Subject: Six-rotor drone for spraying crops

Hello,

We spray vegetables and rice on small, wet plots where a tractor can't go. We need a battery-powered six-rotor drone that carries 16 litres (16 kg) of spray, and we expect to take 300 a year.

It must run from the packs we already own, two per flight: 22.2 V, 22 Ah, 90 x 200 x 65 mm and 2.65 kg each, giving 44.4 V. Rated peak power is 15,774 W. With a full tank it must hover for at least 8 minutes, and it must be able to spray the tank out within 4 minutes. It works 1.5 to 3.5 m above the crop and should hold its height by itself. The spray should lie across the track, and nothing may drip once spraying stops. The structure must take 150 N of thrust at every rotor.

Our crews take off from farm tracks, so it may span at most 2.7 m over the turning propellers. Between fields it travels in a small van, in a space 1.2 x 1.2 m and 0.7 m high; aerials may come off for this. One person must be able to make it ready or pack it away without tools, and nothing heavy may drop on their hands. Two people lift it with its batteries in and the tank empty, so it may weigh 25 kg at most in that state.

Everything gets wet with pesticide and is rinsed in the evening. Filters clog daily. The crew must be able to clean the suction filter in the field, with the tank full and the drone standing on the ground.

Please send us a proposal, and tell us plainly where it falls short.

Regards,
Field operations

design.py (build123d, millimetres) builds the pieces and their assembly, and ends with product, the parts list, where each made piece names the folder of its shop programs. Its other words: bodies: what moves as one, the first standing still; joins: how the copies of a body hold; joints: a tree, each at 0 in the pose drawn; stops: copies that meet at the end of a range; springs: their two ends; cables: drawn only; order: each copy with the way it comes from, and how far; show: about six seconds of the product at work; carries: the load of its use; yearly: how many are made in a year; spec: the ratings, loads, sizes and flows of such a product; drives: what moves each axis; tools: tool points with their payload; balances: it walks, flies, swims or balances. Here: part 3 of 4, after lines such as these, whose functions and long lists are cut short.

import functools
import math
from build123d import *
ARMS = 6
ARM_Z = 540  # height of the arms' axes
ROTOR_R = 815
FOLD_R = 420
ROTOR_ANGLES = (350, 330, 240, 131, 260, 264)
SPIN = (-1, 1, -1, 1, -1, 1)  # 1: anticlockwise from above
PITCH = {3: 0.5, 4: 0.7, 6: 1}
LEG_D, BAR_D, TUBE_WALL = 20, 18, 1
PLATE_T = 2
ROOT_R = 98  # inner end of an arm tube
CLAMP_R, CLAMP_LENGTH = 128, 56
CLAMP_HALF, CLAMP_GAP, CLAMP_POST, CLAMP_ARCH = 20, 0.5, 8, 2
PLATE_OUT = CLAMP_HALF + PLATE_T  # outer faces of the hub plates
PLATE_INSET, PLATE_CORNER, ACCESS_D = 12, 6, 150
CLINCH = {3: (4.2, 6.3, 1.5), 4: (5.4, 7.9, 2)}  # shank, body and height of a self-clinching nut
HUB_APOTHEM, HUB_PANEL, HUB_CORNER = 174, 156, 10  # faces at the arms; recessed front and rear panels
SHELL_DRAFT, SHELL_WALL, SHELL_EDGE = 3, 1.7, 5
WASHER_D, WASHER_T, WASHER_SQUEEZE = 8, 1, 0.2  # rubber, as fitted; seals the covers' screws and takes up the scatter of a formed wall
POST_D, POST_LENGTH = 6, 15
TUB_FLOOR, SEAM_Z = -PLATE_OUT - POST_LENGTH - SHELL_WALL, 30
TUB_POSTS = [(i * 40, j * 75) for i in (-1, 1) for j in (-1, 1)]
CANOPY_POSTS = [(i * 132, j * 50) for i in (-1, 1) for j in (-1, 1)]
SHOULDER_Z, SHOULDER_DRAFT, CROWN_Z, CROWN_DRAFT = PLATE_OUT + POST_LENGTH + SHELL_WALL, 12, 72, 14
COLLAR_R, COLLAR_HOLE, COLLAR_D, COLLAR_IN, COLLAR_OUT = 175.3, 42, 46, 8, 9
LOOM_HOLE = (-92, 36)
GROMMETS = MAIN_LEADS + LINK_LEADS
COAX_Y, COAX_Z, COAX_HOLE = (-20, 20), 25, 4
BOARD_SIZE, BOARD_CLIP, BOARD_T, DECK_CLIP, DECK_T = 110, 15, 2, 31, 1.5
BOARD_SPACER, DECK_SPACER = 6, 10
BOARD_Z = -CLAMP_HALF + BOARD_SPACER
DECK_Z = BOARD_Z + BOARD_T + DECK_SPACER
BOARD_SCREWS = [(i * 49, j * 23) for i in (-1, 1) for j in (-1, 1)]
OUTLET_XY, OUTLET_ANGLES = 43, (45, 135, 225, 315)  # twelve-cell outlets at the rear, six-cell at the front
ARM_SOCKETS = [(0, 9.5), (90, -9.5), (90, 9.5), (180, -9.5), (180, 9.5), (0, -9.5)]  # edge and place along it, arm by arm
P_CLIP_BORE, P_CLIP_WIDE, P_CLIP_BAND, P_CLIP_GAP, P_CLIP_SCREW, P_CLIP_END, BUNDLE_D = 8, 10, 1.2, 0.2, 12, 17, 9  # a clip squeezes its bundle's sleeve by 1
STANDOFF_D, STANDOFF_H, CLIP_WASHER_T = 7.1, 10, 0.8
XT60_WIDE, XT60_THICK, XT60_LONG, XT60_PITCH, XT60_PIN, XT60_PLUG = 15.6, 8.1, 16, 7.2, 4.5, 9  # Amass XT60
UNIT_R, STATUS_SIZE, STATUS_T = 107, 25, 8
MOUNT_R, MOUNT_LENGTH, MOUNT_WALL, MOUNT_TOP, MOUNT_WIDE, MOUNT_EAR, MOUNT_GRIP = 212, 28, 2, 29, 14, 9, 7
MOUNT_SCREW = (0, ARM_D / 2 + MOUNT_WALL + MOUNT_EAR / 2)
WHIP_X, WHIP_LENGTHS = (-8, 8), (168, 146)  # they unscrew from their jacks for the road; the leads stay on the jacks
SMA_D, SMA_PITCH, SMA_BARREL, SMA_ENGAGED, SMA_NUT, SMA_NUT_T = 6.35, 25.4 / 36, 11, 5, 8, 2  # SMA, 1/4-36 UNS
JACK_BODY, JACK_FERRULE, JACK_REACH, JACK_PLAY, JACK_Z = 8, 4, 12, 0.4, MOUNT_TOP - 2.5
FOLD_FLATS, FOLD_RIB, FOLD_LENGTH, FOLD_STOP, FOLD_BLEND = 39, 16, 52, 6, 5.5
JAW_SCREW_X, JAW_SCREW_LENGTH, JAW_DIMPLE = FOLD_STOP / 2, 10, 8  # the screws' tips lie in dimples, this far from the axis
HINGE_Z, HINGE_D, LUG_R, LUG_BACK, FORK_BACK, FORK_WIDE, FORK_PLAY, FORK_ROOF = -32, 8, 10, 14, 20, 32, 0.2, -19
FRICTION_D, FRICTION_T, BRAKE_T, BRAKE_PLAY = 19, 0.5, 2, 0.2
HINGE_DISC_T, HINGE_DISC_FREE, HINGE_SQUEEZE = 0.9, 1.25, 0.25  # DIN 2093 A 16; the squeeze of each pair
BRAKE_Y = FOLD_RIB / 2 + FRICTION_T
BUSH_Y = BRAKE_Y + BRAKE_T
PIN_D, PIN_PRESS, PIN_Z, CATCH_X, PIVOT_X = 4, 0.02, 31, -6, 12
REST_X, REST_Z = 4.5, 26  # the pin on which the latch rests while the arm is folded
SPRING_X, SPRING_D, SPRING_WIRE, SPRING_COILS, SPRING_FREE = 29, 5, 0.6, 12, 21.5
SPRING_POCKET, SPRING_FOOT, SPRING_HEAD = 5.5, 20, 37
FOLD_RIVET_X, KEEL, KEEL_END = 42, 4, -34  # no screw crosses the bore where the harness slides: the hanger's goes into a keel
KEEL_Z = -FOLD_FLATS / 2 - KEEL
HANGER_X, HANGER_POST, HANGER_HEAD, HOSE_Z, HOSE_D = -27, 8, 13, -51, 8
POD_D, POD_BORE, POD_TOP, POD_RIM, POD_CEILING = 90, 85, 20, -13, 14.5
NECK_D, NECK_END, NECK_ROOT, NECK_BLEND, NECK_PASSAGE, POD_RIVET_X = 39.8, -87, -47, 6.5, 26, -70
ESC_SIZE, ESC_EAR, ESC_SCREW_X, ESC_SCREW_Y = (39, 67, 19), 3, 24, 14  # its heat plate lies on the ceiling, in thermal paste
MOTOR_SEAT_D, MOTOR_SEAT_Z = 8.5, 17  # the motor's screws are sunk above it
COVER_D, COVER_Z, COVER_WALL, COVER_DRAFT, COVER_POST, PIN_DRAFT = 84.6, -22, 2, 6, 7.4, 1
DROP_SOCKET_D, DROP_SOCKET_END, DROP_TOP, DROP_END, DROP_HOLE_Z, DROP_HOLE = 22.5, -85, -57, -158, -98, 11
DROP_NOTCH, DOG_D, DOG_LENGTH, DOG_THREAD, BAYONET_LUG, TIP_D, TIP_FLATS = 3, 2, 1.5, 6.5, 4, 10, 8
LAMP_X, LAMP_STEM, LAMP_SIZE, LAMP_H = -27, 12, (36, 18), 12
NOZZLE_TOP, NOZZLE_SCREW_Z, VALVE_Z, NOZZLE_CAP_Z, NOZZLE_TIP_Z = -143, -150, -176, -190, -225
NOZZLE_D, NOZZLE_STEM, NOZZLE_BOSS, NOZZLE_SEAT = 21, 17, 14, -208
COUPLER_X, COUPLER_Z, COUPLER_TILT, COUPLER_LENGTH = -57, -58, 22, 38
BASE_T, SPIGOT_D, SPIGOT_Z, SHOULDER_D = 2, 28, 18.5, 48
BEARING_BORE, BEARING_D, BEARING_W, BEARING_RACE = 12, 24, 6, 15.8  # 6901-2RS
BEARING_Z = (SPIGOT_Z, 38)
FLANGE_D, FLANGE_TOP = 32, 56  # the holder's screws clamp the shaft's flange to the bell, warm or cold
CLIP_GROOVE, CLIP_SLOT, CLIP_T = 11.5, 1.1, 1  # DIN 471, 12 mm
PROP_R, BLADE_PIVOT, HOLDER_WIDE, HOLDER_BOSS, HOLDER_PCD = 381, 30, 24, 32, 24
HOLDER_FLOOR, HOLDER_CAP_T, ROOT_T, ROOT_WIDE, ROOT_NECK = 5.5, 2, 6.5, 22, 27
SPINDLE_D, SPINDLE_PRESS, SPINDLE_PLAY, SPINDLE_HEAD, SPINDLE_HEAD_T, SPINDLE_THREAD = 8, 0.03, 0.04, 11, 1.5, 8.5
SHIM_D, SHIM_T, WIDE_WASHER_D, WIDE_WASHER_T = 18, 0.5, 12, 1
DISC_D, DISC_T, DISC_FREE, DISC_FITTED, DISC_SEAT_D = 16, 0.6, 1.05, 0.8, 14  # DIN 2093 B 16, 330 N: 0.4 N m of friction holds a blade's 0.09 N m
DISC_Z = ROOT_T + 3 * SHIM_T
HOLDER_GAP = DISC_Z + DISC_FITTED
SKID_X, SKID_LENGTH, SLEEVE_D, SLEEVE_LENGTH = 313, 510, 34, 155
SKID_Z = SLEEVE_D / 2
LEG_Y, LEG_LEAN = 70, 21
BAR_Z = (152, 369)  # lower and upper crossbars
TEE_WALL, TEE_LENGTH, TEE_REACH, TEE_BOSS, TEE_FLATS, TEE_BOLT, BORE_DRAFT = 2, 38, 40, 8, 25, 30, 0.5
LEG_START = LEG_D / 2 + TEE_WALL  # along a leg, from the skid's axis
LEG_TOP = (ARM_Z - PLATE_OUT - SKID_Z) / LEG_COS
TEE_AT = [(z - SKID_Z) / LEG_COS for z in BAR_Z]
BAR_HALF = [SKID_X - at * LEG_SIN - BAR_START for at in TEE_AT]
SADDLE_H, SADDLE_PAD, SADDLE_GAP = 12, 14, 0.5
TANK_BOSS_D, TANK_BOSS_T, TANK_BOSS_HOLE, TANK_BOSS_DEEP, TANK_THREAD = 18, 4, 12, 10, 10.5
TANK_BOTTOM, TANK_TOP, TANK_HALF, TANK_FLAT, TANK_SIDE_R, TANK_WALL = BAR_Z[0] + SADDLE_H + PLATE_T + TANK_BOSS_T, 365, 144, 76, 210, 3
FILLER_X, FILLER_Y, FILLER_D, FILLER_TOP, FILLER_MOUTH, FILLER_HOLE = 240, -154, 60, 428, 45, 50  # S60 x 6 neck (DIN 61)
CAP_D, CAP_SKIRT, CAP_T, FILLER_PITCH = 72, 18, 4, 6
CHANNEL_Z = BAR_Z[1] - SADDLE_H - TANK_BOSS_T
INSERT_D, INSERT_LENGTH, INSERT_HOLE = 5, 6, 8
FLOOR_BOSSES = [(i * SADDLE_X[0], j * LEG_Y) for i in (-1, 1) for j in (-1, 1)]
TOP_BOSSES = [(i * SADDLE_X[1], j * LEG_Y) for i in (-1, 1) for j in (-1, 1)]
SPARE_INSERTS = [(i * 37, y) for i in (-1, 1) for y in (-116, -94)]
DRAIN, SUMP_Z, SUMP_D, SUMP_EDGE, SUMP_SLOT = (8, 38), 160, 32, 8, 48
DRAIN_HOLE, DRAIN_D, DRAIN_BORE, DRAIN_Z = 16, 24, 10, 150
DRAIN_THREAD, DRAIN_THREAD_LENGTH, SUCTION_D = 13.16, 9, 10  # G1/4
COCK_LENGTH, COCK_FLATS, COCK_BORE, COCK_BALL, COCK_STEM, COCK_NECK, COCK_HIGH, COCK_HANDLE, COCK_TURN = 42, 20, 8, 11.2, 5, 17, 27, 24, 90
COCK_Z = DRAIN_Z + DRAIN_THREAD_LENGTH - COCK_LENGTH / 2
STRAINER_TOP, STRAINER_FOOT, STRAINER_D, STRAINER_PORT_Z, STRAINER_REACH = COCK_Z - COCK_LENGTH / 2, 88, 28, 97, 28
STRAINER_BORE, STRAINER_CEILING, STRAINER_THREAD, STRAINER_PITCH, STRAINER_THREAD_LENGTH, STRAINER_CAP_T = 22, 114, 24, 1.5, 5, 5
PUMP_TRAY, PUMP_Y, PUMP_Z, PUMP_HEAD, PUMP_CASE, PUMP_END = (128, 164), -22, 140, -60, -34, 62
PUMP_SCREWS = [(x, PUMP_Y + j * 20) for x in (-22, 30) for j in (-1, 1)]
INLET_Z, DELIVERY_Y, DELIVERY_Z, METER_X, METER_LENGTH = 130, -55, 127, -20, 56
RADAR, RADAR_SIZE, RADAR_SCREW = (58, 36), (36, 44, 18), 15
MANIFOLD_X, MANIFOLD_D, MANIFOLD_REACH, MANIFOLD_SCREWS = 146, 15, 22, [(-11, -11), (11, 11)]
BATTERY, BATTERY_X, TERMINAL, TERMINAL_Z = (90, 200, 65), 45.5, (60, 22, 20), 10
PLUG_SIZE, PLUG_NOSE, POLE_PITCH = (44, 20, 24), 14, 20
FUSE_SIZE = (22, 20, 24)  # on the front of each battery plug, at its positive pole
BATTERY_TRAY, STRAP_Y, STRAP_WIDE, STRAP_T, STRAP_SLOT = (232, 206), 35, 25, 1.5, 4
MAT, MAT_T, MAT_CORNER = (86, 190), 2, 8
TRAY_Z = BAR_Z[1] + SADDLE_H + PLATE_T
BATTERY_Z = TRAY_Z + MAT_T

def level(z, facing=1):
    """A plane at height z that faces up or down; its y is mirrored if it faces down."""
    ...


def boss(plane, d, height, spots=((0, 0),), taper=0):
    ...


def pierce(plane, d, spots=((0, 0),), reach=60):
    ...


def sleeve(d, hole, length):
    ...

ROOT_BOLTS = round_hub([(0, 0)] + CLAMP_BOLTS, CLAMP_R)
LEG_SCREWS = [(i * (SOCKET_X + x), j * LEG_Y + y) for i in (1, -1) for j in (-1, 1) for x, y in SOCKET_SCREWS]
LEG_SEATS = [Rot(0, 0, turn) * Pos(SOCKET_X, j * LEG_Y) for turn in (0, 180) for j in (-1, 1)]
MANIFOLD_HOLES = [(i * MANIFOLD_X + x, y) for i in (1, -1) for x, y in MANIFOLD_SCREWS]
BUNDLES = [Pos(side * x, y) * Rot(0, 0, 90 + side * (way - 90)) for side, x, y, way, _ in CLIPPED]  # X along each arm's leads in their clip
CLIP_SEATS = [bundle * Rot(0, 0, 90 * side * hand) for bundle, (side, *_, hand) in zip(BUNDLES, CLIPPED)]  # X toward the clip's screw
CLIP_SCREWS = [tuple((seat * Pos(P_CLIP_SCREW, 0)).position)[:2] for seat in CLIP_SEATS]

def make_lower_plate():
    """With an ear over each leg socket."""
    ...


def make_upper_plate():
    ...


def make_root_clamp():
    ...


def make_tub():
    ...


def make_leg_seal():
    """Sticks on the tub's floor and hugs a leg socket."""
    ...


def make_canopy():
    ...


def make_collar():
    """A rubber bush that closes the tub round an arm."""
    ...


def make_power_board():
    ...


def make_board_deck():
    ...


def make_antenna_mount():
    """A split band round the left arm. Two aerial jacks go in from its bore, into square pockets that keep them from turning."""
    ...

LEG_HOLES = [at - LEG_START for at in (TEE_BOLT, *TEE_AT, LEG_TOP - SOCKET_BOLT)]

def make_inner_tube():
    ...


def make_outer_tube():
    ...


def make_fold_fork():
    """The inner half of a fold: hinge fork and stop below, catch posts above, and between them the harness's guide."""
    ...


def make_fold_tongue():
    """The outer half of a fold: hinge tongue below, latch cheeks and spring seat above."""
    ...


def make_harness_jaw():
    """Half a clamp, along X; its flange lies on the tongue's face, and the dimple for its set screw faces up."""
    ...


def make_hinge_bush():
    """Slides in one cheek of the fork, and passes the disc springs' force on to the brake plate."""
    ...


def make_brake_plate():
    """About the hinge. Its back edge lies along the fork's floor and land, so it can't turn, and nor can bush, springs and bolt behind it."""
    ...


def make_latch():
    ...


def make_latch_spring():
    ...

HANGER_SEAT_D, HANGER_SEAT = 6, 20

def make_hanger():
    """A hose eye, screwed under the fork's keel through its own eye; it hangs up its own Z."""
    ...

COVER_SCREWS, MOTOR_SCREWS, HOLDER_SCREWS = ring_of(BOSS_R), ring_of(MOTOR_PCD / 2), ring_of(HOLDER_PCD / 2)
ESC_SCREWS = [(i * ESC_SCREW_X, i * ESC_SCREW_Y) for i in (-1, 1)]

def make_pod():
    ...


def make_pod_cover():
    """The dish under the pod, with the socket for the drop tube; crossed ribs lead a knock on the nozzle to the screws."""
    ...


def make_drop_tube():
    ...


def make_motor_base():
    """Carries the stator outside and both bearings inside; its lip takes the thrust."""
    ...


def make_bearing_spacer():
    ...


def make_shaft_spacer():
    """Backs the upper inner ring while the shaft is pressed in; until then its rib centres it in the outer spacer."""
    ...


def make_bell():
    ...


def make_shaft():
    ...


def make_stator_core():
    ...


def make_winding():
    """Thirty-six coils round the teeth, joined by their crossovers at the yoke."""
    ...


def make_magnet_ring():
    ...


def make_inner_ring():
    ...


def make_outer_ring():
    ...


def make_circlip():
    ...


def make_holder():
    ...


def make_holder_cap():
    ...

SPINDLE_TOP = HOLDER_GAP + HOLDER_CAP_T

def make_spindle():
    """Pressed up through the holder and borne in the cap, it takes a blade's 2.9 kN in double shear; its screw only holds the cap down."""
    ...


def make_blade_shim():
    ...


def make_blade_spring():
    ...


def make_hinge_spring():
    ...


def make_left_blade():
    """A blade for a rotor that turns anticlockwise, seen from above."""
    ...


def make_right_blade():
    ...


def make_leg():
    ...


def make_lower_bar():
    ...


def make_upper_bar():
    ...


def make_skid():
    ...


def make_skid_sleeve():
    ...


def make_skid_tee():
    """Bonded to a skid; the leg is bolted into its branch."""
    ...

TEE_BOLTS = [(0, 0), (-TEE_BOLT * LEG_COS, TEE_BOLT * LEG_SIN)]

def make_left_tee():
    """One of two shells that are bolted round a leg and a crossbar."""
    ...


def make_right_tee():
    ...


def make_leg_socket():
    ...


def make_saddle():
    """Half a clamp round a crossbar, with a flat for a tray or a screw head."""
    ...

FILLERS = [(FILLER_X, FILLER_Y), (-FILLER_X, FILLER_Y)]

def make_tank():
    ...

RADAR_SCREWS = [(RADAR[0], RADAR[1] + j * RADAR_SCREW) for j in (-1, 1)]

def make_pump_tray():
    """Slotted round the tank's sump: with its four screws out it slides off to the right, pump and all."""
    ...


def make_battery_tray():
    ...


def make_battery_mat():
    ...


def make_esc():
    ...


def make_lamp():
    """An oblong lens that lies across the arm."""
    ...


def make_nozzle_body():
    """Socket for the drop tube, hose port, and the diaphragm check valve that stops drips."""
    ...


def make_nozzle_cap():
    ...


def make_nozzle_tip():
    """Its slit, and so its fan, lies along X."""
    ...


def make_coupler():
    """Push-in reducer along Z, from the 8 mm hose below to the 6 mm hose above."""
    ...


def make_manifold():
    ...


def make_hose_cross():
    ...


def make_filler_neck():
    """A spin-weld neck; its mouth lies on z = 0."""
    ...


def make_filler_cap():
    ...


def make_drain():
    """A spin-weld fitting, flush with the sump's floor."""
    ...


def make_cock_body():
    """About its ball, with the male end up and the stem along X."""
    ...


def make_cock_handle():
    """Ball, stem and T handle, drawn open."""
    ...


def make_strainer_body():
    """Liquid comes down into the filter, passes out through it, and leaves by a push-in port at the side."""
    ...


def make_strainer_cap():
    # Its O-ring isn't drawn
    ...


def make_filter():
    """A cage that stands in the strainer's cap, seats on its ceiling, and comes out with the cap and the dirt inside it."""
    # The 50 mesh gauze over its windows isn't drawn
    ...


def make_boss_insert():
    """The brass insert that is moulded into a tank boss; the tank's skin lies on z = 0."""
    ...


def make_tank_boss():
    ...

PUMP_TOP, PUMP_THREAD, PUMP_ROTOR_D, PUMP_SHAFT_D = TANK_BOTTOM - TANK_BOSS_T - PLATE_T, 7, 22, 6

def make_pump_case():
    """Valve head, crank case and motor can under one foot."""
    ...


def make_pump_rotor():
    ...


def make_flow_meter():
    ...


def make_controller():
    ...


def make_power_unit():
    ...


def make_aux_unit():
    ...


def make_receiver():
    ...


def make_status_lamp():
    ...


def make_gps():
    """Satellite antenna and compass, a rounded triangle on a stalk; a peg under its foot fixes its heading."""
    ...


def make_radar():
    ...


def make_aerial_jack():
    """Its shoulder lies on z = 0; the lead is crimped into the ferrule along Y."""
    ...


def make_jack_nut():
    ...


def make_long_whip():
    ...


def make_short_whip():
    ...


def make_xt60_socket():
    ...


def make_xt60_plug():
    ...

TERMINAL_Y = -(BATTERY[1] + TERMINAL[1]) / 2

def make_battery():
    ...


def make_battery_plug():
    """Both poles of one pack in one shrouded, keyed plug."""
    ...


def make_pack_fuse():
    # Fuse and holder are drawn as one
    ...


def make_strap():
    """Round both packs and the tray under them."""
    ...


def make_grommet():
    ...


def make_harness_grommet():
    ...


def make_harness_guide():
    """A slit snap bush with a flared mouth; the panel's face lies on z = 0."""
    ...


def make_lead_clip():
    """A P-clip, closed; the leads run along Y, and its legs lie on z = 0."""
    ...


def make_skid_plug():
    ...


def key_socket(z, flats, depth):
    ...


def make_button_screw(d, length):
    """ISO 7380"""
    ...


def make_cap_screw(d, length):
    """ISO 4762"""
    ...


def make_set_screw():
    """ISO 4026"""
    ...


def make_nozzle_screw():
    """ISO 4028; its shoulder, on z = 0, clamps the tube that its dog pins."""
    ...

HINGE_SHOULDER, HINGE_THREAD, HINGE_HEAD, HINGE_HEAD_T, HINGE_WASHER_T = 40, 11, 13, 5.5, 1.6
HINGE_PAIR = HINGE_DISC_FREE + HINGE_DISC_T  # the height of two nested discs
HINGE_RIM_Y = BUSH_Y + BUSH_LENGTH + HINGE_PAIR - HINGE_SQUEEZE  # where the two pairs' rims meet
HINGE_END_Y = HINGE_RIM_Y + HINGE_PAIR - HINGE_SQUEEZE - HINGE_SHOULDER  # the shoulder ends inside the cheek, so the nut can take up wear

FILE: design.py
def make_hinge_bolt():
    """ISO 7379; the shoulder's end lies on z = 0."""
    with BuildPart() as bolt:
        boss(Plane.XY, HINGE_D, HINGE_SHOULDER)
        boss(level(HINGE_SHOULDER), HINGE_HEAD, HINGE_HEAD_T)
        boss(Plane.XY, 6, -HINGE_THREAD)
        key_socket(HINGE_SHOULDER + HINGE_HEAD_T, 4, 3.3)
    return bolt.part


RIVET_D, RIVET_GRIP, RIVET_HEAD, RIVET_RIM, RIVET_CROWN, RIVET_BULB, RIVET_MANDREL = 4, 3.2, 8.4, 0.6, 1.7, 5.8, 2.4


def make_rivet():
    """ISO 15977, as set; the socket's flat lies on z = 0."""
    # Body and mandrel are drawn as one
    r, pin, tail = RIVET_D / 2, RIVET_MANDREL / 2, -RIVET_GRIP - RIVET_D
    with BuildPart() as rivet:
        with BuildSketch(Plane.XZ):
            with BuildLine():
                Polyline((RIVET_HEAD / 2, RIVET_RIM), (RIVET_HEAD / 2, 0), (r, 0), (r, -RIVET_GRIP))
                ThreePointArc((r, -RIVET_GRIP), (RIVET_BULB / 2, tail + r), (r, tail))
                RadiusArc((r, tail), (0, tail - 1), RIVET_BULB / 2)
                Polyline((0, tail - 1), (0, RIVET_RIM), (pin, RIVET_RIM), (pin, RIVET_CROWN))
                RadiusArc((pin, RIVET_CROWN), (RIVET_HEAD / 2, RIVET_RIM), RIVET_HEAD)
            make_face()
        revolve(axis=Axis.Z)
    return rivet.part


@functools.cache
def make_lock_nut(d):
    """ISO 10511"""
    flats, body, height = {3: (5.5, 2.4, 4), 6: (10, 5.2, 7)}[d]
    with BuildPart() as nut:
        with BuildSketch():
            RegularPolygon(flats / 2, 6, major_radius=False)
        extrude(amount=body)
        boss(level(body), 0.94 * flats, height - body, taper=15)
        pierce(Plane.XY, d)
    return nut.part


def make_clinch_nut(d):
    shank, body, height = CLINCH[d]
    with BuildPart() as nut:
        boss(Plane.XY, body, height)
        boss(Plane.XY, shank, -0.9)
        pierce(Plane.XY, d)
    return nut.part


def make_dowel():
    with BuildPart() as dowel:
        boss(Plane.XY, PIN_D, FOLD_RIB)
        chamfer(dowel.edges().filter_by(GeomType.CIRCLE), 0.4)
    return dowel.part


def make_insert():
    with BuildPart() as insert:
        boss(Plane.XY, INSERT_D, -INSERT_LENGTH)
        pierce(Plane.XY, 4)
    return insert.part


# ================================================================ Places
FLIP, ALONG_X, TO_Y, FROM_Y = Rot(180, 0, 0), Rot(0, 90, 0), Rot(-90, 0, 0), Rot(90, 0, 0)
HUB = Pos(0, 0, ARM_Z)
ARM = [HUB * Rot(0, 0, 360 / ARMS * k) for k in range(ARMS)]
FOLD = [arm * Pos(FOLD_R, 0, 0) for arm in ARM]
POD = [arm * Pos(ROTOR_R, 0, 0) for arm in ARM]
RIVET = [frame * Pos(x, j * FOLD_FLATS / 2, 0) * turn for fold, pod in zip(FOLD, POD) for frame, x in ((fold, -FOLD_RIVET_X), (fold, FOLD_RIVET_X), (pod, POD_RIVET_X))
         for j, turn in ((-1, FROM_Y), (1, TO_Y))]
ROTOR = [pod * Rot(0, 0, angle - 360 / ARMS * k) for k, (pod, angle) in enumerate(zip(POD, ROTOR_ANGLES))]
HOLDER = [rotor * Pos(0, 0, FLANGE_TOP) for rotor in ROTOR]
PIVOT = [holder * Rot(0, 0, turn) * Pos(BLADE_PIVOT, 0, HOLDER_FLOOR) for holder in HOLDER for turn in (0, 180)]
HINGE_DISCS = [Pos(0, HINGE_RIM_Y, HINGE_Z) * turn * Pos(0, 0, z - HINGE_PAIR) for turn, nested in ((TO_Y, (0, HINGE_DISC_T)), (FROM_Y, (HINGE_DISC_T, 0))) for z in nested]
JAW = [fold * turn for fold in FOLD for turn in (FROM_Y, TO_Y)]
FAN = [pod * Rot(0, 0, -360 / ARMS * k) for k, pod in enumerate(POD)]
COUPLER = [pod * Pos(COUPLER_X, 0, COUPLER_Z) * Rot(0, 90 + COUPLER_TILT, 0) for pod in POD]
SIDE = [Rot(0, 0, turn) * Pos(SKID_X, 0, SKID_Z) * Rot(0, -LEG_LEAN, 0) for turn in (0, 180)]
LEG = [side * Pos(0, j * LEG_Y, 0) for side in SIDE for j in (-1, 1)]
HEAD_OUT = (180, 0, 180, 0)  # turns each leg's bolts so that their heads face away from the other leg
LEG_BOLT = [leg * Pos(0, 0, LEG_START + at) * Rot(0, 0, turn if m else -90) for leg, turn in zip(LEG, HEAD_OUT) for m, at in enumerate(LEG_HOLES)]
TEE = [leg * Pos(0, 0, at) for leg in LEG for at in TEE_AT]
BAR_BOLT = [tee * Pos(TEE_BOLTS[1][0], 0, TEE_BOLTS[1][1]) * Rot(0, 0, HEAD_OUT[n // 2]) for n, tee in enumerate(TEE)]
SADDLE = [Pos(x, y, z) for spots, z in zip((FLOOR_BOSSES, TOP_BOSSES), BAR_Z) for x, y in spots]
TANK_BOSS = [Pos(x, y, TANK_BOTTOM) * FLIP for x, y in FLOOR_BOSSES] + [Pos(x, y, CHANNEL_Z) for x, y in TOP_BOSSES]
BOARD = HUB * Pos(0, 0, BOARD_Z + BOARD_T)  # the board's top face
OUTLET = [BOARD * Rot(0, 0, angle) * Pos(OUTLET_XY * math.sqrt(2), 0, 0) * Rot(0, 0, 90) for angle in OUTLET_ANGLES]
ARM_SOCKET = [BOARD * Rot(0, 0, edge) * Pos(BOARD_SIZE / 2 - XT60_LONG, along, XT60_THICK / 2) * Plane.YZ.location for edge, along in ARM_SOCKETS]
PLUG = [socket * Pos(0, 0, XT60_LONG) for socket in ARM_SOCKET + [OUTLET[1], OUTLET[3]]]
CLIP_Z = STANDOFF_H - PLATE_OUT
CLIP_TOP, BUNDLE_Z = CLIP_Z + 2 * P_CLIP_BAND + P_CLIP_GAP, CLIP_Z + P_CLIP_BAND + P_CLIP_BORE / 2
BUNDLE = [HUB * bundle * Pos(0, 0, BUNDLE_Z) for bundle in BUNDLES]
FCU = HUB * Pos(0, 0, DECK_Z + DECK_T)
PMU, DCU, RX, GPS = [HUB * Rot(0, 0, turn) * Pos(0, -UNIT_R, PLATE_OUT) for turn in (0, 240, 300, 180)]
STATUS = HUB * Pos(0, PLATE_INSET - HUB_PANEL, -CLAMP_HALF)
MOUNT = ARM[3] * Pos(MOUNT_R, 0, 0)
JACK = [MOUNT * Pos(x, 0, JACK_Z) * Rot(0, 0, 180 * (y < 0)) for x, y in zip(WHIP_X, COAX_Y)]
SUMP, COCK = Pos(*DRAIN), Pos(*DRAIN, COCK_Z)
CROSS = [HUB * Pos(i * MANIFOLD_X, 0, TUB_FLOOR - WASHER_T) for i in (1, -1)]
METER = Pos(METER_X, DELIVERY_Y, DELIVERY_Z)
PACK = [Pos(i * BATTERY_X, 0, BATTERY_Z) for i in (-1, 1)]
PACK_PLUG = [pack * Pos(0, TERMINAL_Y, TERMINAL_Z + TERMINAL[2]) for pack in PACK]
FUSE = [plug * Pos(-POLE_PITCH / 2, -(PLUG_SIZE[1] + FUSE_SIZE[1]) / 2, 0) for plug in PACK_PLUG]
POLE = [pole for plug, fuse in zip(PACK_PLUG, FUSE) for pole in (fuse * Pos(0, 0, FUSE_SIZE[2]), plug * Pos(POLE_PITCH / 2, 0, PLUG_SIZE[2]))]  # plus (on its fuse), minus, plus, minus


def spots(frames, points, z, turn=Location()):
    return [frame * Pos(x, y, z) * turn for frame in frames for x, y in points]


def placed(piece, frames, shift=Location()):
    return [frame * shift * piece for frame in frames]


if __name__ == "__main__":
    clamp, saddle, button, nut = make_root_clamp(), make_saddle(), make_button_screw, make_lock_nut
    world, across, wide_washer = [Location()], ALONG_X * Rot(0, 0, 90), sleeve(WIDE_WASHER_D, 4.3, WIDE_WASHER_T)
    assembly = Compound(children=[
        HUB * Pos(0, 0, -PLATE_OUT) * make_lower_plate(),  # Lower plate-1
        HUB * Pos(0, 0, CLAMP_HALF) * make_upper_plate(),  # Upper plate-1
        *placed(clamp, [arm * Pos(CLAMP_R, 0, 0) * turn for turn in (FLIP, Location()) for arm in ARM]),  # Root clamp
        *placed(make_cap_screw(4, 50), spots([HUB], ROOT_BOLTS, PLATE_OUT)),  # Root bolt
        *placed(make_clinch_nut(4), spots([HUB], ROOT_BOLTS, -PLATE_OUT, FLIP)),  # Root nut
        HUB * make_tub(),  # Tub-1

        *placed(sleeve(POST_D, 3, POST_LENGTH), spots([HUB], TUB_POSTS + MANIFOLD_HOLES, -PLATE_OUT - POST_LENGTH)),  # Tub post
        *placed(button(3, 8), spots([HUB], TUB_POSTS + MANIFOLD_HOLES, -CLAMP_HALF) + spots([HUB], TUB_POSTS, TUB_FLOOR - WASHER_T, FLIP)),  # Tub screw
        *placed(make_grommet(), spots([HUB], GROMMETS, TUB_FLOOR) + spots([HUB], GROMMETS, -PLATE_OUT)),  # Grommet
        *placed(make_harness_grommet(), [HUB * Pos(*LOOM_HOLE, z) for z in (TUB_FLOOR, -PLATE_OUT)]),  # Loom grommet
        *placed(make_leg_seal(), [HUB * seat for seat in LEG_SEATS], Pos(0, 0, TUB_FLOOR + SHELL_WALL)),  # Leg seal
        HUB * make_canopy(),  # Canopy-1
        *placed(sleeve(POST_D, 3, POST_LENGTH), spots([HUB], CANOPY_POSTS, PLATE_OUT)),  # Canopy post
        *placed(button(3, 8), spots([HUB], CANOPY_POSTS, CLAMP_HALF, FLIP) + spots([HUB], CANOPY_POSTS, SHOULDER_Z + WASHER_T)),  # Canopy screw
        *placed(sleeve(WASHER_D, 3.2, WASHER_T + WASHER_SQUEEZE), spots([HUB], TUB_POSTS + MANIFOLD_HOLES, TUB_FLOOR - WASHER_T) + spots([HUB], CANOPY_POSTS, SHOULDER_Z + WASHER_T, FLIP)),  # Cover washer
        *placed(make_collar(), ARM, Pos(COLLAR_R, 0, 0) * ALONG_X),  # Collar
        HUB * Pos(0, 0, BOARD_Z) * make_power_board(),  # Power board-1
        HUB * Pos(0, 0, DECK_Z) * make_board_deck(),  # Board deck-1
        *placed(sleeve(POST_D, 3.2, BOARD_SPACER), spots([HUB], BOARD_SCREWS, -CLAMP_HALF)),  # Board spacer
        *placed(sleeve(POST_D, 3.2, DECK_SPACER), spots([BOARD], BOARD_SCREWS, 0)),  # Deck spacer
        *placed(make_cap_screw(3, 25), spots([FCU], BOARD_SCREWS, 0)),  # Board screw
        *placed(make_clinch_nut(3), spots([HUB], BOARD_SCREWS, -PLATE_OUT, FLIP)),  # Board nut
        *placed(make_xt60_socket(), ARM_SOCKET + OUTLET),  # Power socket
        *placed(make_xt60_plug(), PLUG),  # Power plug
        *placed(sleeve(STANDOFF_D, 4, STANDOFF_H), spots([HUB], CLIP_SCREWS, -PLATE_OUT)),  # Clip standoff
        *placed(make_lead_clip(), [HUB * seat for seat in CLIP_SEATS], Pos(0, 0, CLIP_Z)),  # Lead clip
        *placed(sleeve(9, 4.3, CLIP_WASHER_T), spots([HUB], CLIP_SCREWS, CLIP_TOP)),  # Clip washer
        *placed(button(4, 10), spots([HUB], CLIP_SCREWS, CLIP_TOP + CLIP_WASHER_T)),  # Clip screw
        FCU * make_controller(),  # Flight controller-1
        PMU * make_power_unit(),  # Power unit-1
        DCU * make_aux_unit(),  # Spray unit-1
        RX * make_receiver(),  # Receiver-1
        GPS * Rot(0, 0, 180) * make_gps(),  # Satellite antenna-1
        GPS * Pos(0, 0, -PLATE_T) * FLIP * button(3, 8),  # Antenna screw-1
        STATUS * make_status_lamp(),  # Status lamp-1
        MOUNT * make_antenna_mount(),  # Whip mount-1
        MOUNT * Pos(*MOUNT_SCREW, MOUNT_GRIP / 2) * button(3, 12),  # Mount screw-1
        MOUNT * Pos(*MOUNT_SCREW, -MOUNT_GRIP / 2) * FLIP * nut(3),  # Mount nut-1
        *placed(make_aerial_jack(), JACK),  # Aerial jack
        *placed(make_jack_nut(), JACK, Pos(0, 0, MOUNT_TOP - JACK_Z)),  # Jack nut
        JACK[0] * Pos(0, 0, SMA_BARREL - SMA_ENGAGED) * make_long_whip(),  # Long whip-1
        JACK[1] * Pos(0, 0, SMA_BARREL - SMA_ENGAGED) * make_short_whip(),  # Short whip-1
        *placed(make_inner_tube(), ARM, Pos(ROOT_R, 0, 0) * across),  # Inner tube
        *placed(make_fold_fork(), FOLD),  # Fold fork
        *placed(make_rivet(), RIVET),  # Tube rivet
        *placed(button(3, 25), FOLD, Pos(HANGER_X, 0, KEEL_Z - HANGER_SEAT) * FLIP),  # Hanger bolt
        *placed(make_hanger(), FOLD, Pos(HANGER_X, 0, KEEL_Z) * FLIP),  # Hose hanger
        *placed(make_dowel(), FOLD, Pos(CATCH_X, -FOLD_RIB / 2, PIN_Z) * TO_Y),  # Catch pin
        *placed(make_harness_guide(), FOLD, Pos(PLATE_T - FOLD_STOP, 0, 0) * Rot(0, -90, 0)),  # Harness guide
        *placed(make_brake_plate(), FOLD, Pos(0, BUSH_Y, HINGE_Z) * FROM_Y),  # Brake plate
        *placed(make_hinge_bush(), FOLD, Pos(0, BUSH_Y, HINGE_Z) * TO_Y),  # Hinge bush
        *placed(make_hinge_spring(), [fold * disc for fold in FOLD for disc in HINGE_DISCS]),  # Hinge spring
        *placed(make_hinge_bolt(), FOLD, Pos(0, HINGE_END_Y, HINGE_Z) * TO_Y),  # Hinge bolt
        *placed(sleeve(12, 6.4, HINGE_WASHER_T), FOLD, Pos(0, -FORK_WIDE / 2, HINGE_Z) * FROM_Y),  # Hinge washer
        *placed(nut(6), FOLD, Pos(0, -FORK_WIDE / 2 - HINGE_WASHER_T, HINGE_Z) * FROM_Y),  # Hinge nut
        *placed(make_fold_tongue(), FOLD),  # Fold tongue
        *placed(sleeve(FRICTION_D, HINGE_D + 0.2, FRICTION_T), [fold * Pos(0, y, HINGE_Z) * TO_Y for fold in FOLD for y in (-BRAKE_Y, FOLD_RIB / 2)]),  # Friction washer
        *placed(make_harness_jaw(), JAW),  # Harness jaw
        *placed(make_set_screw(), JAW, Pos(JAW_SCREW_X, 0, JAW_DIMPLE + JAW_SCREW_LENGTH)),  # Jaw screw
        *placed(make_latch(), FOLD),  # Latch
        *placed(make_dowel(), FOLD, Pos(PIVOT_X, -FOLD_RIB / 2, PIN_Z) * TO_Y),  # Latch pin
        *placed(make_dowel(), FOLD, Pos(REST_X, -FOLD_RIB / 2, REST_Z) * TO_Y),  # Rest pin
        *placed(make_latch_spring(), FOLD, Pos(SPRING_X, 0, SPRING_FOOT)),  # Latch spring
        *placed(make_outer_tube(), FOLD, Pos(FOLD_STOP, 0, 0) * ALONG_X),  # Outer tube
        *placed(make_pod(), POD),  # Pod
        *placed(make_esc(), POD),  # Speed controller
        *placed(button(3, 8), spots(POD, ESC_SCREWS, POD_CEILING - ESC_EAR, FLIP)),  # Controller screw
        *placed(make_pod_cover(), POD),  # Pod cover
        *placed(button(3, 16), spots(POD, COVER_SCREWS, COVER_Z, FLIP)),  # Cover screw
        *placed(make_lamp(), POD, Pos(LAMP_X, 0, COVER_Z)),  # Arm lamp
        *placed(make_drop_tube(), POD, Pos(0, 0, DROP_END)),  # Drop tube
        *placed(make_nozzle_body(), POD),  # Nozzle body
        *placed(make_nozzle_cap(), FAN),  # Nozzle cap
        *placed(make_nozzle_tip(), FAN),  # Nozzle tip
        *placed(make_nozzle_screw(), POD, Pos(-BAR_D / 2, 0, NOZZLE_SCREW_Z) * Rot(0, -90, 0)),  # Nozzle screw
        *placed(make_coupler(), COUPLER),  # Hose coupler
        *placed(make_motor_base(), POD),  # Motor base
        *placed(button(4, 10), spots(POD, MOTOR_SCREWS, MOTOR_SEAT_Z, FLIP)),  # Motor screw
        *placed(make_stator_core(), POD),  # Stator core
        *placed(make_winding(), POD),  # Stator winding
        *placed(make_outer_ring(), [pod * Pos(0, 0, z) for pod in POD for z in BEARING_Z]),  # Bearing outer ring
        *placed(make_inner_ring(), [pod * Pos(0, 0, z) for pod in POD for z in BEARING_Z]),  # Bearing inner ring
        *placed(make_bearing_spacer(), POD, Pos(0, 0, BEARING_Z[0] + BEARING_W)),  # Bearing spacer
        *placed(make_shaft_spacer(), POD, Pos(0, 0, BEARING_Z[0] + BEARING_W)),  # Shaft spacer
        *placed(make_shaft(), ROTOR),  # Motor shaft
        *placed(make_circlip(), ROTOR, Pos(0, 0, SPIGOT_Z - CLIP_T)),  # Circlip
        *placed(make_bell(), ROTOR),  # Motor bell
        *placed(make_magnet_ring(), ROTOR),  # Magnet ring
        *placed(make_holder(), HOLDER),  # Blade holder
        *placed(make_holder_cap(), HOLDER, Pos(0, 0, HOLDER_FLOOR + HOLDER_GAP)),  # Holder cap
        *placed(button(3, 25), spots(HOLDER, HOLDER_SCREWS, HOLDER_FLOOR + HOLDER_GAP + HOLDER_CAP_T)),  # Holder screw
        *placed(make_spindle(), PIVOT),  # Blade spindle
        *placed(wide_washer, PIVOT, Pos(0, 0, SPINDLE_TOP)),  # Blade washer
        *placed(button(4, 8), PIVOT, Pos(0, 0, SPINDLE_TOP + WIDE_WASHER_T)),  # Blade screw
        *placed(make_blade_shim(), [pivot * Pos(0, 0, z) for pivot in PIVOT for z in (0, SHIM_T + ROOT_T)]),  # Blade shim
        *placed(sleeve(DISC_SEAT_D, SPINDLE_D + 0.1, SHIM_T), PIVOT, Pos(0, 0, DISC_Z - SHIM_T)),  # Spring seat
        *placed(make_blade_spring(), PIVOT, Pos(0, 0, DISC_Z)),  # Blade spring
        *placed(make_left_blade(), [pivot for n, pivot in enumerate(PIVOT) if SPIN[n // 2] > 0], Pos(0, 0, SHIM_T + ROOT_T / 2)),  # Left blade
        *placed(make_right_blade(), [pivot for n, pivot in enumerate(PIVOT) if SPIN[n // 2] < 0], Pos(0, 0, SHIM_T + ROOT_T / 2)),  # Right blade
        *placed(make_leg_socket(), LEG, Pos(0, 0, LEG_TOP) * Rot(0, LEG_LEAN, 0)),  # Leg socket
        *placed(button(4, 8), spots([HUB], LEG_SCREWS, -CLAMP_HALF)),  # Socket screw
        *placed(make_leg(), LEG, Pos(0, 0, LEG_START)),  # Leg
        *placed(make_left_tee(), TEE),  # Left tee
        *placed(make_right_tee(), TEE),  # Right tee
        *placed(button(3, 30), BAR_BOLT, Pos(0, TEE_FLATS / 2, 0) * TO_Y),  # Bar bolt
        *placed(nut(3), BAR_BOLT, Pos(0, -TEE_FLATS / 2, 0) * FROM_Y),  # Bar nut
        *placed(make_skid_tee(), LEG, Plane((0, 0, 0), x_dir=(0, 0, -1), z_dir=(0, 1, 0)).location),  # Skid tee
        *placed(button(3, 30), LEG_BOLT, Pos(0, TEE_FLATS / 2, 0) * TO_Y),  # Leg bolt
        *placed(nut(3), LEG_BOLT, Pos(0, -TEE_FLATS / 2, 0) * FROM_Y),  # Leg nut
        *placed(make_lower_bar(), spots(world, [(-BAR_HALF[0], -LEG_Y), (-BAR_HALF[0], LEG_Y)], BAR_Z[0], across)),  # Lower bar
        *placed(make_upper_bar(), spots(world, [(-BAR_HALF[1], -LEG_Y), (-BAR_HALF[1], LEG_Y)], BAR_Z[1], across)),  # Upper bar
        *placed(make_skid(), SIDE, Pos(0, -SKID_LENGTH / 2, 0) * TO_Y),  # Skid
        *placed(make_skid_sleeve(), [side * turn for side in SIDE for turn in (FROM_Y, TO_Y)], Pos(0, 0, SKID_LENGTH / 2 - SLEEVE_LENGTH)),  # Skid sleeve
        *placed(make_skid_plug(), [side * turn for side in SIDE for turn in (FROM_Y, TO_Y)], Pos(0, 0, SKID_LENGTH / 2)),  # Skid plug
        Location() * make_tank(),  # Tank-1
        *placed(make_insert(), spots(world, SPARE_INSERTS, TANK_BOTTOM, FLIP)),  # Tank insert
        *placed(make_tank_boss(), TANK_BOSS),  # Tank boss
        *placed(make_boss_insert(), TANK_BOSS),  # Boss insert
        *placed(saddle, [place * turn for turn in (FLIP, Location()) for place in SADDLE]),  # Saddle
        *placed(wide_washer, spots(world, FLOOR_BOSSES, BAR_Z[0] - SADDLE_H, FLIP)),  # Tank washer
        *placed(button(4, 35), spots(world, FLOOR_BOSSES, BAR_Z[0] - SADDLE_H - WIDE_WASHER_T, FLIP) + spots(world, TOP_BOSSES, TRAY_Z)),  # Tank screw
        *placed(make_filler_neck(), spots(world, FILLERS, FILLER_TOP)),  # Filler neck
        *placed(make_filler_cap(), spots(world, FILLERS, FILLER_TOP)),  # Filler cap
        SUMP * make_drain(),  # Tank outlet-1
        COCK * make_cock_body(),  # Cock body-1
        COCK * make_cock_handle(),  # Cock handle-1
        SUMP * make_strainer_body(),  # Strainer body-1
        SUMP * make_strainer_cap(),  # Strainer cap-1
        SUMP * make_filter(),  # Suction filter-1
        Pos(0, 0, PUMP_TOP) * make_pump_tray(),  # Pump tray-1
        Location() * make_pump_case(),  # Pump case-1
        Location() * make_pump_rotor(),  # Pump rotor-1
        *placed(button(4, 8), spots(world, PUMP_SCREWS, PUMP_TOP + PLATE_T)),  # Pump screw
        METER * make_flow_meter(),  # Flow meter-1
        Pos(*RADAR, PUMP_TOP) * FLIP * make_radar(),  # Radar-1
        *placed(button(3, 6), spots(world, RADAR_SCREWS, PUMP_TOP + PLATE_T)),  # Radar screw
        CROSS[0] * make_manifold(),  # Manifold-1
        CROSS[1] * make_hose_cross(),  # Hose cross-1
        *placed(button(3, 12), spots(CROSS, MANIFOLD_SCREWS, -3, FLIP)),  # Manifold screw
        Pos(0, 0, TRAY_Z - PLATE_T) * make_battery_tray(),  # Battery tray-1
        *placed(make_battery_mat(), PACK, Pos(0, 0, -MAT_T)),  # Battery mat
        *placed(make_battery(), PACK),  # Battery
        *placed(make_battery_plug(), PACK_PLUG),  # Battery plug
        *placed(make_pack_fuse(), FUSE),  # Pack fuse
        *placed(make_strap(), spots(world, [(0, -STRAP_Y), (0, STRAP_Y)], BATTERY_Z)),  # Battery strap
    ])


# ================================================================ Product
def names(piece, count, first=0):
    return [f"{piece}-{first + n + 1}" for n in range(count)]


def on_arm(k, *pieces, each=1):
    return [name for piece in pieces for name in names(piece, each, k * each)]


def point(frame, x=0, y=0, z=0):
    return [round(v, 3) for v in (frame * Pos(x, y, z)).position]


def heading(frame, x, y, z):
    return [round(v, 5) for v in ((frame * Pos(x, y, z)).position - frame.position).normalized()]


def made(name, material, finish, **more):
    return {name: {"folder": name.lower().replace(" ", "_"), "material": material, "finish": finish, **more}}


def bought(name, sold_as, material, finish, grams, **more):
    return {name: {"bought": sold_as, "material": material, "finish": finish, "grams": grams, **more}}


def standard(size, *pieces, finish="stainless steel"):
    return {name: {"bought": size, "finish": finish} for name in pieces}


def thread(d, start, end, male=False, pitch=None):
    return {"male": male, "d": d, "pitch": pitch or PITCH[d], "from": list(start), "to": list(end)}


ALLOY, HARD_ALLOY, NYLON, STAINLESS = "aluminium 6061-T6", "aluminium 7075-T6", "PA6-GF30", "stainless steel 303"
ANODISED, BLACK, WHITE, SILVER = "#1b1d22 anodised", "#17181b plastic", "#f4f4f0 plastic", "aluminium"
MOTOR_KIT = "frameless outrunner motor 8120, 36 slots, 42 poles, 108 KV, 44.4 V, 2630 W"
NOZZLE = "flat fan nozzle 110-02, 0.85 l/min at 3.5 bar, ceramic tip, 50 mesh strainer, anti-drip valve, six-position bayonet cap"
PUMP = "brushless motor 48 V 150 W with driver and diaphragm pump head, 5 l/min, 3.5 bar"
DOWEL = "hardened dowel pin 4 m6 x 16, stainless, ISO 8734"
BALL_VALVE = "quarter-turn ball cock G1/4, male to female, bore 8, nickel-plated brass with PTFE seats and a T handle"
STRAINER = "angle strainer for water, G1/4 to 10 mm hose, 50 mesh stainless gauze, screw cap with EPDM seal"
WIDE_WASHER = "large washer ISO7093 M4, 12 x 1, stainless"
SPIN_BOSS = "blind spin-weld tank boss, flange 18, with a moulded-in flanged brass insert M4"
G14, SMA = dict(d=DRAIN_THREAD, pitch=1.337), dict(d=SMA_D, pitch=SMA_PITCH)
CAP_THREAD = dict(d=STRAINER_THREAD, pitch=STRAINER_PITCH, start=(0, 0, STRAINER_FOOT), end=(0, 0, STRAINER_FOOT + STRAINER_THREAD_LENGTH))

PIECES = {
    **made("Lower plate", ALLOY, ANODISED), **made("Upper plate", ALLOY, ANODISED), **made("Root clamp", ALLOY, ANODISED),
    **made("Tub", "ASA", WHITE), **made("Canopy", "ASA", WHITE), **made("Collar", "rubber EPDM", "black rubber"), **made("Leg seal", "foam", "#202226 rubber"),
    **made("Power board", "FR4", BLACK), **made("Board deck", "phenolic laminate", BLACK), **made("Whip mount", "PA12", BLACK),
    **made("Inner tube", HARD_ALLOY, ANODISED), **made("Outer tube", HARD_ALLOY, ANODISED), **made("Drop tube", ALLOY, ANODISED),
    **made("Fold fork", ALLOY, ANODISED), **made("Fold tongue", ALLOY, ANODISED), **made("Latch", HARD_ALLOY, ANODISED),
    **made("Latch spring", "stainless steel 304", "stainless steel"), **made("Hinge bush", STAINLESS, "stainless steel"), **made("Hose hanger", "acetal (POM)", BLACK),
    **made("Pod", ALLOY, ANODISED), **made("Pod cover", NYLON, BLACK),
    **made("Motor base", ALLOY, ANODISED), **made("Bearing spacer", ALLOY, SILVER), **made("Shaft spacer", ALLOY, SILVER),
    **made("Motor shaft", "stainless steel 420", "stainless steel"), **made("Motor bell", ALLOY, ANODISED),
    **made("Blade holder", HARD_ALLOY, ANODISED), **made("Holder cap", HARD_ALLOY, ANODISED), **made("Blade spindle", STAINLESS, "stainless steel"),
    **made("Leg socket", ALLOY, ANODISED), **made("Leg", HARD_ALLOY, ANODISED), **made("Lower bar", HARD_ALLOY, ANODISED), **made("Upper bar", HARD_ALLOY, ANODISED), **made("Skid", HARD_ALLOY, ANODISED),
    **made("Left tee", NYLON, BLACK), **made("Right tee", NYLON, BLACK), **made("Skid tee", NYLON, BLACK), **made("Saddle", NYLON, BLACK), **made("Skid sleeve", "foam", "#202226 rubber"),
    **made("Tank", "HDPE", WHITE), **made("Pump tray", ALLOY, ANODISED), **made("Battery tray", "aluminium 5052-H32", ANODISED),
    **made("Battery mat", "foam", "#202226 rubber"), **made("Brake plate", "stainless steel 304", "stainless steel"), **made("Harness jaw", NYLON, BLACK),
    **bought("Stator core", MOTOR_KIT, "electrical steel", "steel", 245), **bought("Stator winding", MOTOR_KIT, "copper", "copper", 95),
    **bought("Magnet ring", MOTOR_KIT, "steel", "#1b1d22 paint", 150),
    **bought("Speed controller", "speed controller 12S 60 A, 80 A for 10 s, potted, with heat plate and lamp output", "aluminium", "#303338 paint", 74),
    **bought("Left blade", "folding propeller blade 30 x 10.9 inch, anticlockwise", "carbon-filled PA6", "#16181d plastic", 68),
    **bought("Right blade", "folding propeller blade 30 x 10.9 inch, clockwise", "carbon-filled PA6", "#16181d plastic", 68),
    **bought("Blade shim", "ptfe washer 8.2 x 18 x 0.5", "PTFE", "white plastic", 0.2),
    **bought("Spring seat", "shim ring DIN 988 8 x 14 x 0.5, stainless", "stainless steel", "stainless steel", 0.4),
    **bought("Blade spring", "disc spring DIN 2093 B, 16 x 8.2 x 0.6, 410 N, stainless", "stainless spring steel", "stainless steel", 0.7, flexible=True),
    **bought("Hinge spring", "disc spring DIN 2093 A, 16 x 8.2 x 0.9, 1010 N, stainless", "stainless spring steel", "stainless steel", 1.05, flexible=True),
    **bought("Friction washer", "friction washer 8.2 x 19 x 0.5, phenolic fabric", "phenolic laminate", "#6b4a2c plastic", 0.2),
    **bought("Blade washer", WIDE_WASHER, "stainless steel", "stainless steel", 0.8), **bought("Tank washer", WIDE_WASHER, "stainless steel", "stainless steel", 0.8),
    **bought("Tube rivet", "blind rivet 4 x 8, dome, aluminium, grip 3 to 5", "aluminium AlMg3.5", SILVER, 0.7, set=True),
    **bought("Circlip", "shaft circlip DIN 471 12 x 1, groove 11.5 x 1.1", "spring steel", "blackened spring steel", 0.5, flexible=True),
    **bought("Arm lamp", "LED navigation lamp 12 V 0.5 W, green, sealed", "PC", "#5fe0a0 plastic", 7),
    **bought("Nozzle body", NOZZLE, "PA6", BLACK, 16, threads=[thread(3, (-NOZZLE_BOSS, 0, NOZZLE_SCREW_Z), (-BAR_D / 2, 0, NOZZLE_SCREW_Z))]),
    **bought("Nozzle cap", NOZZLE, "acetal", "#12b58f plastic", 7), **bought("Nozzle tip", NOZZLE, "ceramic", "#0e8f72 plastic", 2),
    **bought("Nozzle screw", "dog point set screw ISO 4028 M3 x 8, stainless", "stainless steel", "stainless steel", 0.3, threads=[thread(3, (0, 0, DOG_THREAD), (0, 0, 0), True)]),
    **bought("Hose coupler", "push-in reducer, 8 to 6 mm tube, 10 bar", "PBT", "#1c3a94 plastic", 5),
    **bought("Manifold", "push-in manifold, five ports for 8 mm tube, 10 bar", "PBT", BLACK, 19),
    **bought("Hose cross", "push-in cross, four ports for 8 mm tube, 10 bar", "PBT", BLACK, 16),
    **bought("Filler neck", "spin-weld filler neck DIN 61 (S60 x 6)", "HDPE", WHITE, 30, threads=[thread(FILLER_D, (0, 0, -CAP_SKIRT), (0, 0, 0), True, FILLER_PITCH)]),
    **bought("Filler cap", "vented canister cap DIN 61 (S60 x 6) with seal", "HDPE", WHITE, 28, threads=[thread(FILLER_D, (0, 0, -CAP_SKIRT), (0, 0, 0), pitch=FILLER_PITCH)]),
    **bought("Tank outlet", "spin-weld tank outlet G1/4", "HDPE", BLACK, 4, threads=[thread(start=(0, 0, DRAIN_Z), end=(0, 0, DRAIN_Z + DRAIN_THREAD_LENGTH + 1), **G14)]),
    **bought("Tank boss", SPIN_BOSS, "HDPE", WHITE, 1.4),
    **bought("Boss insert", SPIN_BOSS, "brass", "brass", 3.4, threads=[thread(4, (0, 0, TANK_BOSS_T), (0, 0, TANK_BOSS_T - TANK_THREAD))]),
    **bought("Cock body", BALL_VALVE, "brass", "nickel", 62, threads=[
        thread(start=(0, 0, way * COCK_LENGTH / 2), end=(0, 0, way * (COCK_LENGTH / 2 - DRAIN_THREAD_LENGTH)), male=way > 0, **G14) for way in (1, -1)]),
    **bought("Cock handle", BALL_VALVE, "aluminium", "#1b1d22 paint", 7),
    **bought("Strainer body", STRAINER, "PP", BLACK, 14, threads=[thread(start=(0, 0, STRAINER_TOP), end=(0, 0, STRAINER_TOP + DRAIN_THREAD_LENGTH), male=True, **G14), thread(**CAP_THREAD)]),
    **bought("Strainer cap", STRAINER, "PP", BLACK, 4, threads=[thread(male=True, **CAP_THREAD)]), **bought("Suction filter", STRAINER, "PP", "#2450b0 plastic", 2),
    **bought("Pump case", PUMP, "PA6", "#22262c plastic", 300, threads=[thread(4, (x, y, PUMP_TOP), (x, y, PUMP_TOP - PUMP_THREAD)) for x, y in PUMP_SCREWS]
             + [thread(start=point(METER), end=point(METER, -DRAIN_THREAD_LENGTH - 1), **G14)]),
    **bought("Pump rotor", PUMP, "steel", "steel", 88),
    **bought("Flow meter", "turbine flow meter 5 V, 0.3 to 6 l/min, G1/4 to 8 mm tube", "PA6", BLACK, 30, threads=[thread(start=(0, 0, 0), end=(-DRAIN_THREAD_LENGTH, 0, 0), male=True, **G14)]),
    **bought("Radar", "radar altimeter 24 GHz, 1 to 5 m, 5 V 1.5 W", "PC", BLACK, 45, threads=[thread(3, (0, y, 0), (0, y, 6)) for y in (-RADAR_SCREW, RADAR_SCREW)]),
    **bought("Flight controller", "flight controller TopXGun T1, 5 V 3 W", "aluminium", SILVER, 60),
    **bought("Power unit", "power unit TopXGun T1 PMU, 2S to 6S in, 5 V 3 A out", "aluminium", SILVER, 45),
    **bought("Spray unit", "auxiliary unit TopXGun T1 DCU, six ports, 5 V 1 W", "aluminium", SILVER, 32),
    **bought("Status lamp", "LED and USB module TopXGun T1, 5 V 0.5 W", "aluminium", "#303338 paint", 13),
    **bought("Satellite antenna", "GPS and compass module TopXGun T1 on its stalk, 5 V 0.5 W", "ABS", WHITE, 42, threads=[thread(3, (0, 0, 0), (0, 0, 8))]),
    **bought("Receiver", "radio receiver 2.4 GHz, 16 channels, 5 V 0.5 W", "ABS", BLACK, 18),
    **bought("Long whip", "whip antenna 2.4 GHz, 168 mm, SMA plug", "TPE", BLACK, 16, threads=[thread(start=(0, 0, 0), end=(0, 0, SMA_ENGAGED), **SMA)]),

    **bought("Short whip", "whip antenna 2.4 GHz, 146 mm, SMA plug", "TPE", BLACK, 14, threads=[thread(start=(0, 0, 0), end=(0, 0, SMA_ENGAGED), **SMA)]),
    **bought("Aerial jack", "right-angle SMA bulkhead jack, 50 ohm, crimped to 2 mm coax", "brass", "brass", 6, threads=[thread(start=(0, 0, SMA_BARREL), end=(0, 0, 0), male=True, **SMA)]),
    **bought("Jack nut", "SMA panel nut 1/4-36 UNS, 8 across flats", "brass", "brass", 0.4, threads=[thread(start=(0, 0, 0), end=(0, 0, SMA_NUT_T), **SMA)]),
    **bought("Battery", "lithium polymer battery 6S 22.2 V 22000 mAh 25C with protection board and thermistor", "lithium polymer", "#1b46b4 plastic", 2650),
    **bought("Battery plug", "keyed two-pole anti-spark battery plug, 10 mm contacts, 200 A, 400 A for 10 s", "PA6", BLACK, 42),
    **bought("Pack fuse", "slow terminal fuse 300 A, 400 A for 10 s, 58 V DC, in a sealed holder", "PA6", BLACK, 35),
    **bought("Power socket", "board socket XT60, 60 A", "PA6", "#f0ae1c plastic", 4), **bought("Power plug", "cable plug XT60, 60 A", "PA6", "#f0ae1c plastic", 4),
    **bought("Battery strap", "hook-and-loop battery strap 25 x 700", "fabric", "black fabric", 18, flexible=True),
    **bought("Grommet", "push-in cable grommet with a tapered nose, groove 12 x 2, bore 6.5, flange 14", "rubber", "black rubber", 0.9, flexible=True),
    **bought("Loom grommet", "slit push-in cable grommet with a tapered nose, groove 20 x 2, bore 10, flange 22", "rubber EPDM", "black rubber", 1.8),
    **bought("Harness guide", "slit nylon snap bushing, hole 20, panel 2, bore 17", "PA6", BLACK, 0.7, flexible=True),
    **bought("Lead clip", "nylon P-clip 8 mm, 10 wide, M4, black", "PA6", BLACK, 0.75, flexible=True),
    **bought("Cover washer", "sealing washer 3.2 x 8 x 1.2", "rubber EPDM", "black rubber", 0.05),
    **bought("Skid plug", "ribbed end plug for tube dia. 20 x 1-2", "polyethylene", BLACK, 1.5),
    **bought("Hinge bolt", "shoulder screw 8 x 40, M6, ISO 7379, 12.9, black zinc", "alloy steel 12.9", "blackened steel", 23, threads=[thread(6, (0, 0, 0), (0, 0, -HINGE_THREAD), True)]),
    **bought("Tub post", "aluminium round spacer M3 x 15, threaded, outside 6", "aluminium", SILVER, 0.9, threads=[thread(3, (0, 0, 0), (0, 0, POST_LENGTH))]),
    **bought("Canopy post", "aluminium round spacer M3 x 15, threaded, outside 6", "aluminium", SILVER, 0.9, threads=[thread(3, (0, 0, 0), (0, 0, POST_LENGTH))]),
    **bought("Board spacer", "aluminium round spacer M3 x 6, plain, outside 6", "aluminium", SILVER, 0.3),
    **bought("Deck spacer", "aluminium round spacer M3 x 10, plain, outside 6", "aluminium", SILVER, 0.5),
    **standard("BEARING 6901", "Bearing outer ring", "Bearing inner ring", finish="steel"),
    **standard("ISO7380 M3x6", "Radar screw"), **standard("ISO7380 M3x8", "Tub screw", "Canopy screw", "Antenna screw", "Controller screw"),
    **standard("ISO7380 M3x12", "Manifold screw", "Mount screw"), **standard("ISO7380 M3x16", "Cover screw"),
    **standard("ISO7380 M3x25", "Holder screw", "Hanger bolt"), **standard("ISO7380 M3x30", "Leg bolt", "Bar bolt"),
    **standard("ISO7380 M4x8", "Socket screw", "Pump screw", "Blade screw"), **standard("ISO7380 M4x10", "Motor screw", "Clip screw"),
    **standard("ISO7380 M4x35", "Tank screw"), **standard("ISO7089 M6", "Hinge washer"), **standard("ISO7089 M4", "Clip washer"), **standard("ISO4026 M3x10", "Jaw screw"),
    **standard("ISO4762 M4x50", "Root bolt"), **standard("ISO4762 M3x25", "Board screw"),
    **bought("Catch pin", DOWEL, "hardened stainless steel 420", "stainless steel", 1.6), **bought("Latch pin", DOWEL, "hardened stainless steel 420", "stainless steel", 1.6),
    **bought("Rest pin", DOWEL, "hardened stainless steel 420", "stainless steel", 1.6), **standard("ISO10511 M3", "Leg nut", "Bar nut", "Mount nut"),
    **standard("ISO10511 M6", "Hinge nut"), **standard("CLINCH M3", "Board nut", finish="zinc steel"), **standard("CLINCH M4", "Root nut", finish="zinc steel"),
    **standard("INSERT M4x6", "Tank insert", finish="brass"), **standard("STANDOFF M4x10", "Clip standoff", finish="zinc steel"),
}

# ---- What moves, and what holds together
BODIES = {"frame": ["Lower plate-1"], "pump shaft": ["Pump rotor-1"], "right cap": ["Filler cap-1"], "left cap": ["Filler cap-2"],
          "cock": ["Cock handle-1"], "strainer cap": ["Strainer cap-1", "Suction filter-1"]}
JOINTS = [{"name": "pump", "type": "hinge", "on": "frame", "moves": "pump shaft", "at": [0, PUMP_Y, PUMP_Z], "axis": [1, 0, 0]}]
JOINTS += [{"name": cap, "type": "screw", "on": "frame", "moves": cap, "at": [x, y, FILLER_TOP], "axis": [0, 0, 1], "pitch": FILLER_PITCH,
            "range": [0, 360 * CAP_SKIRT / FILLER_PITCH], "comes_out": True} for cap, (x, y) in zip(("right cap", "left cap"), FILLERS)]
JOINTS += [{"name": "cock", "type": "hinge", "on": "frame", "moves": "cock", "at": point(COCK), "axis": [1, 0, 0], "range": [0, COCK_TURN], "holds_by": ["Cock handle-1", "Cock body-1"]},
           {"name": "strainer cap", "type": "screw", "on": "frame", "moves": "strainer cap", "at": point(SUMP, z=STRAINER_FOOT), "axis": [0, 0, -1], "pitch": STRAINER_PITCH,
            "range": [0, 360 * STRAINER_THREAD_LENGTH / STRAINER_PITCH], "comes_out": True, "after": {"cock": COCK_TURN}}]
DRIVES = [{"joint": "pump", "by": ["Pump case-1", "Pump rotor-1"], "rated": 0.38, "peak": 0.6, "speed": 18000}]
STOPS = [{"joint": "cock", "at": at, "between": ["Cock handle-1", "Cock body-1"]} for at in (0, COCK_TURN)]
SPRINGS, JOINS = [], []
CROSSWISE = [(90 + 360 / ARMS * k - angle + 90) % 180 - 90 for k, angle in enumerate(ROTOR_ANGLES)]  # turns each holder square to its arm


def rivets(k):
    """Left and right in turn, of fork, tongue and pod."""
    return on_arm(k, "Tube rivet", each=6)


def blades(k):
    return names("Left blade" if SPIN[k] > 0 else "Right blade", 2, k // 2 * 2)
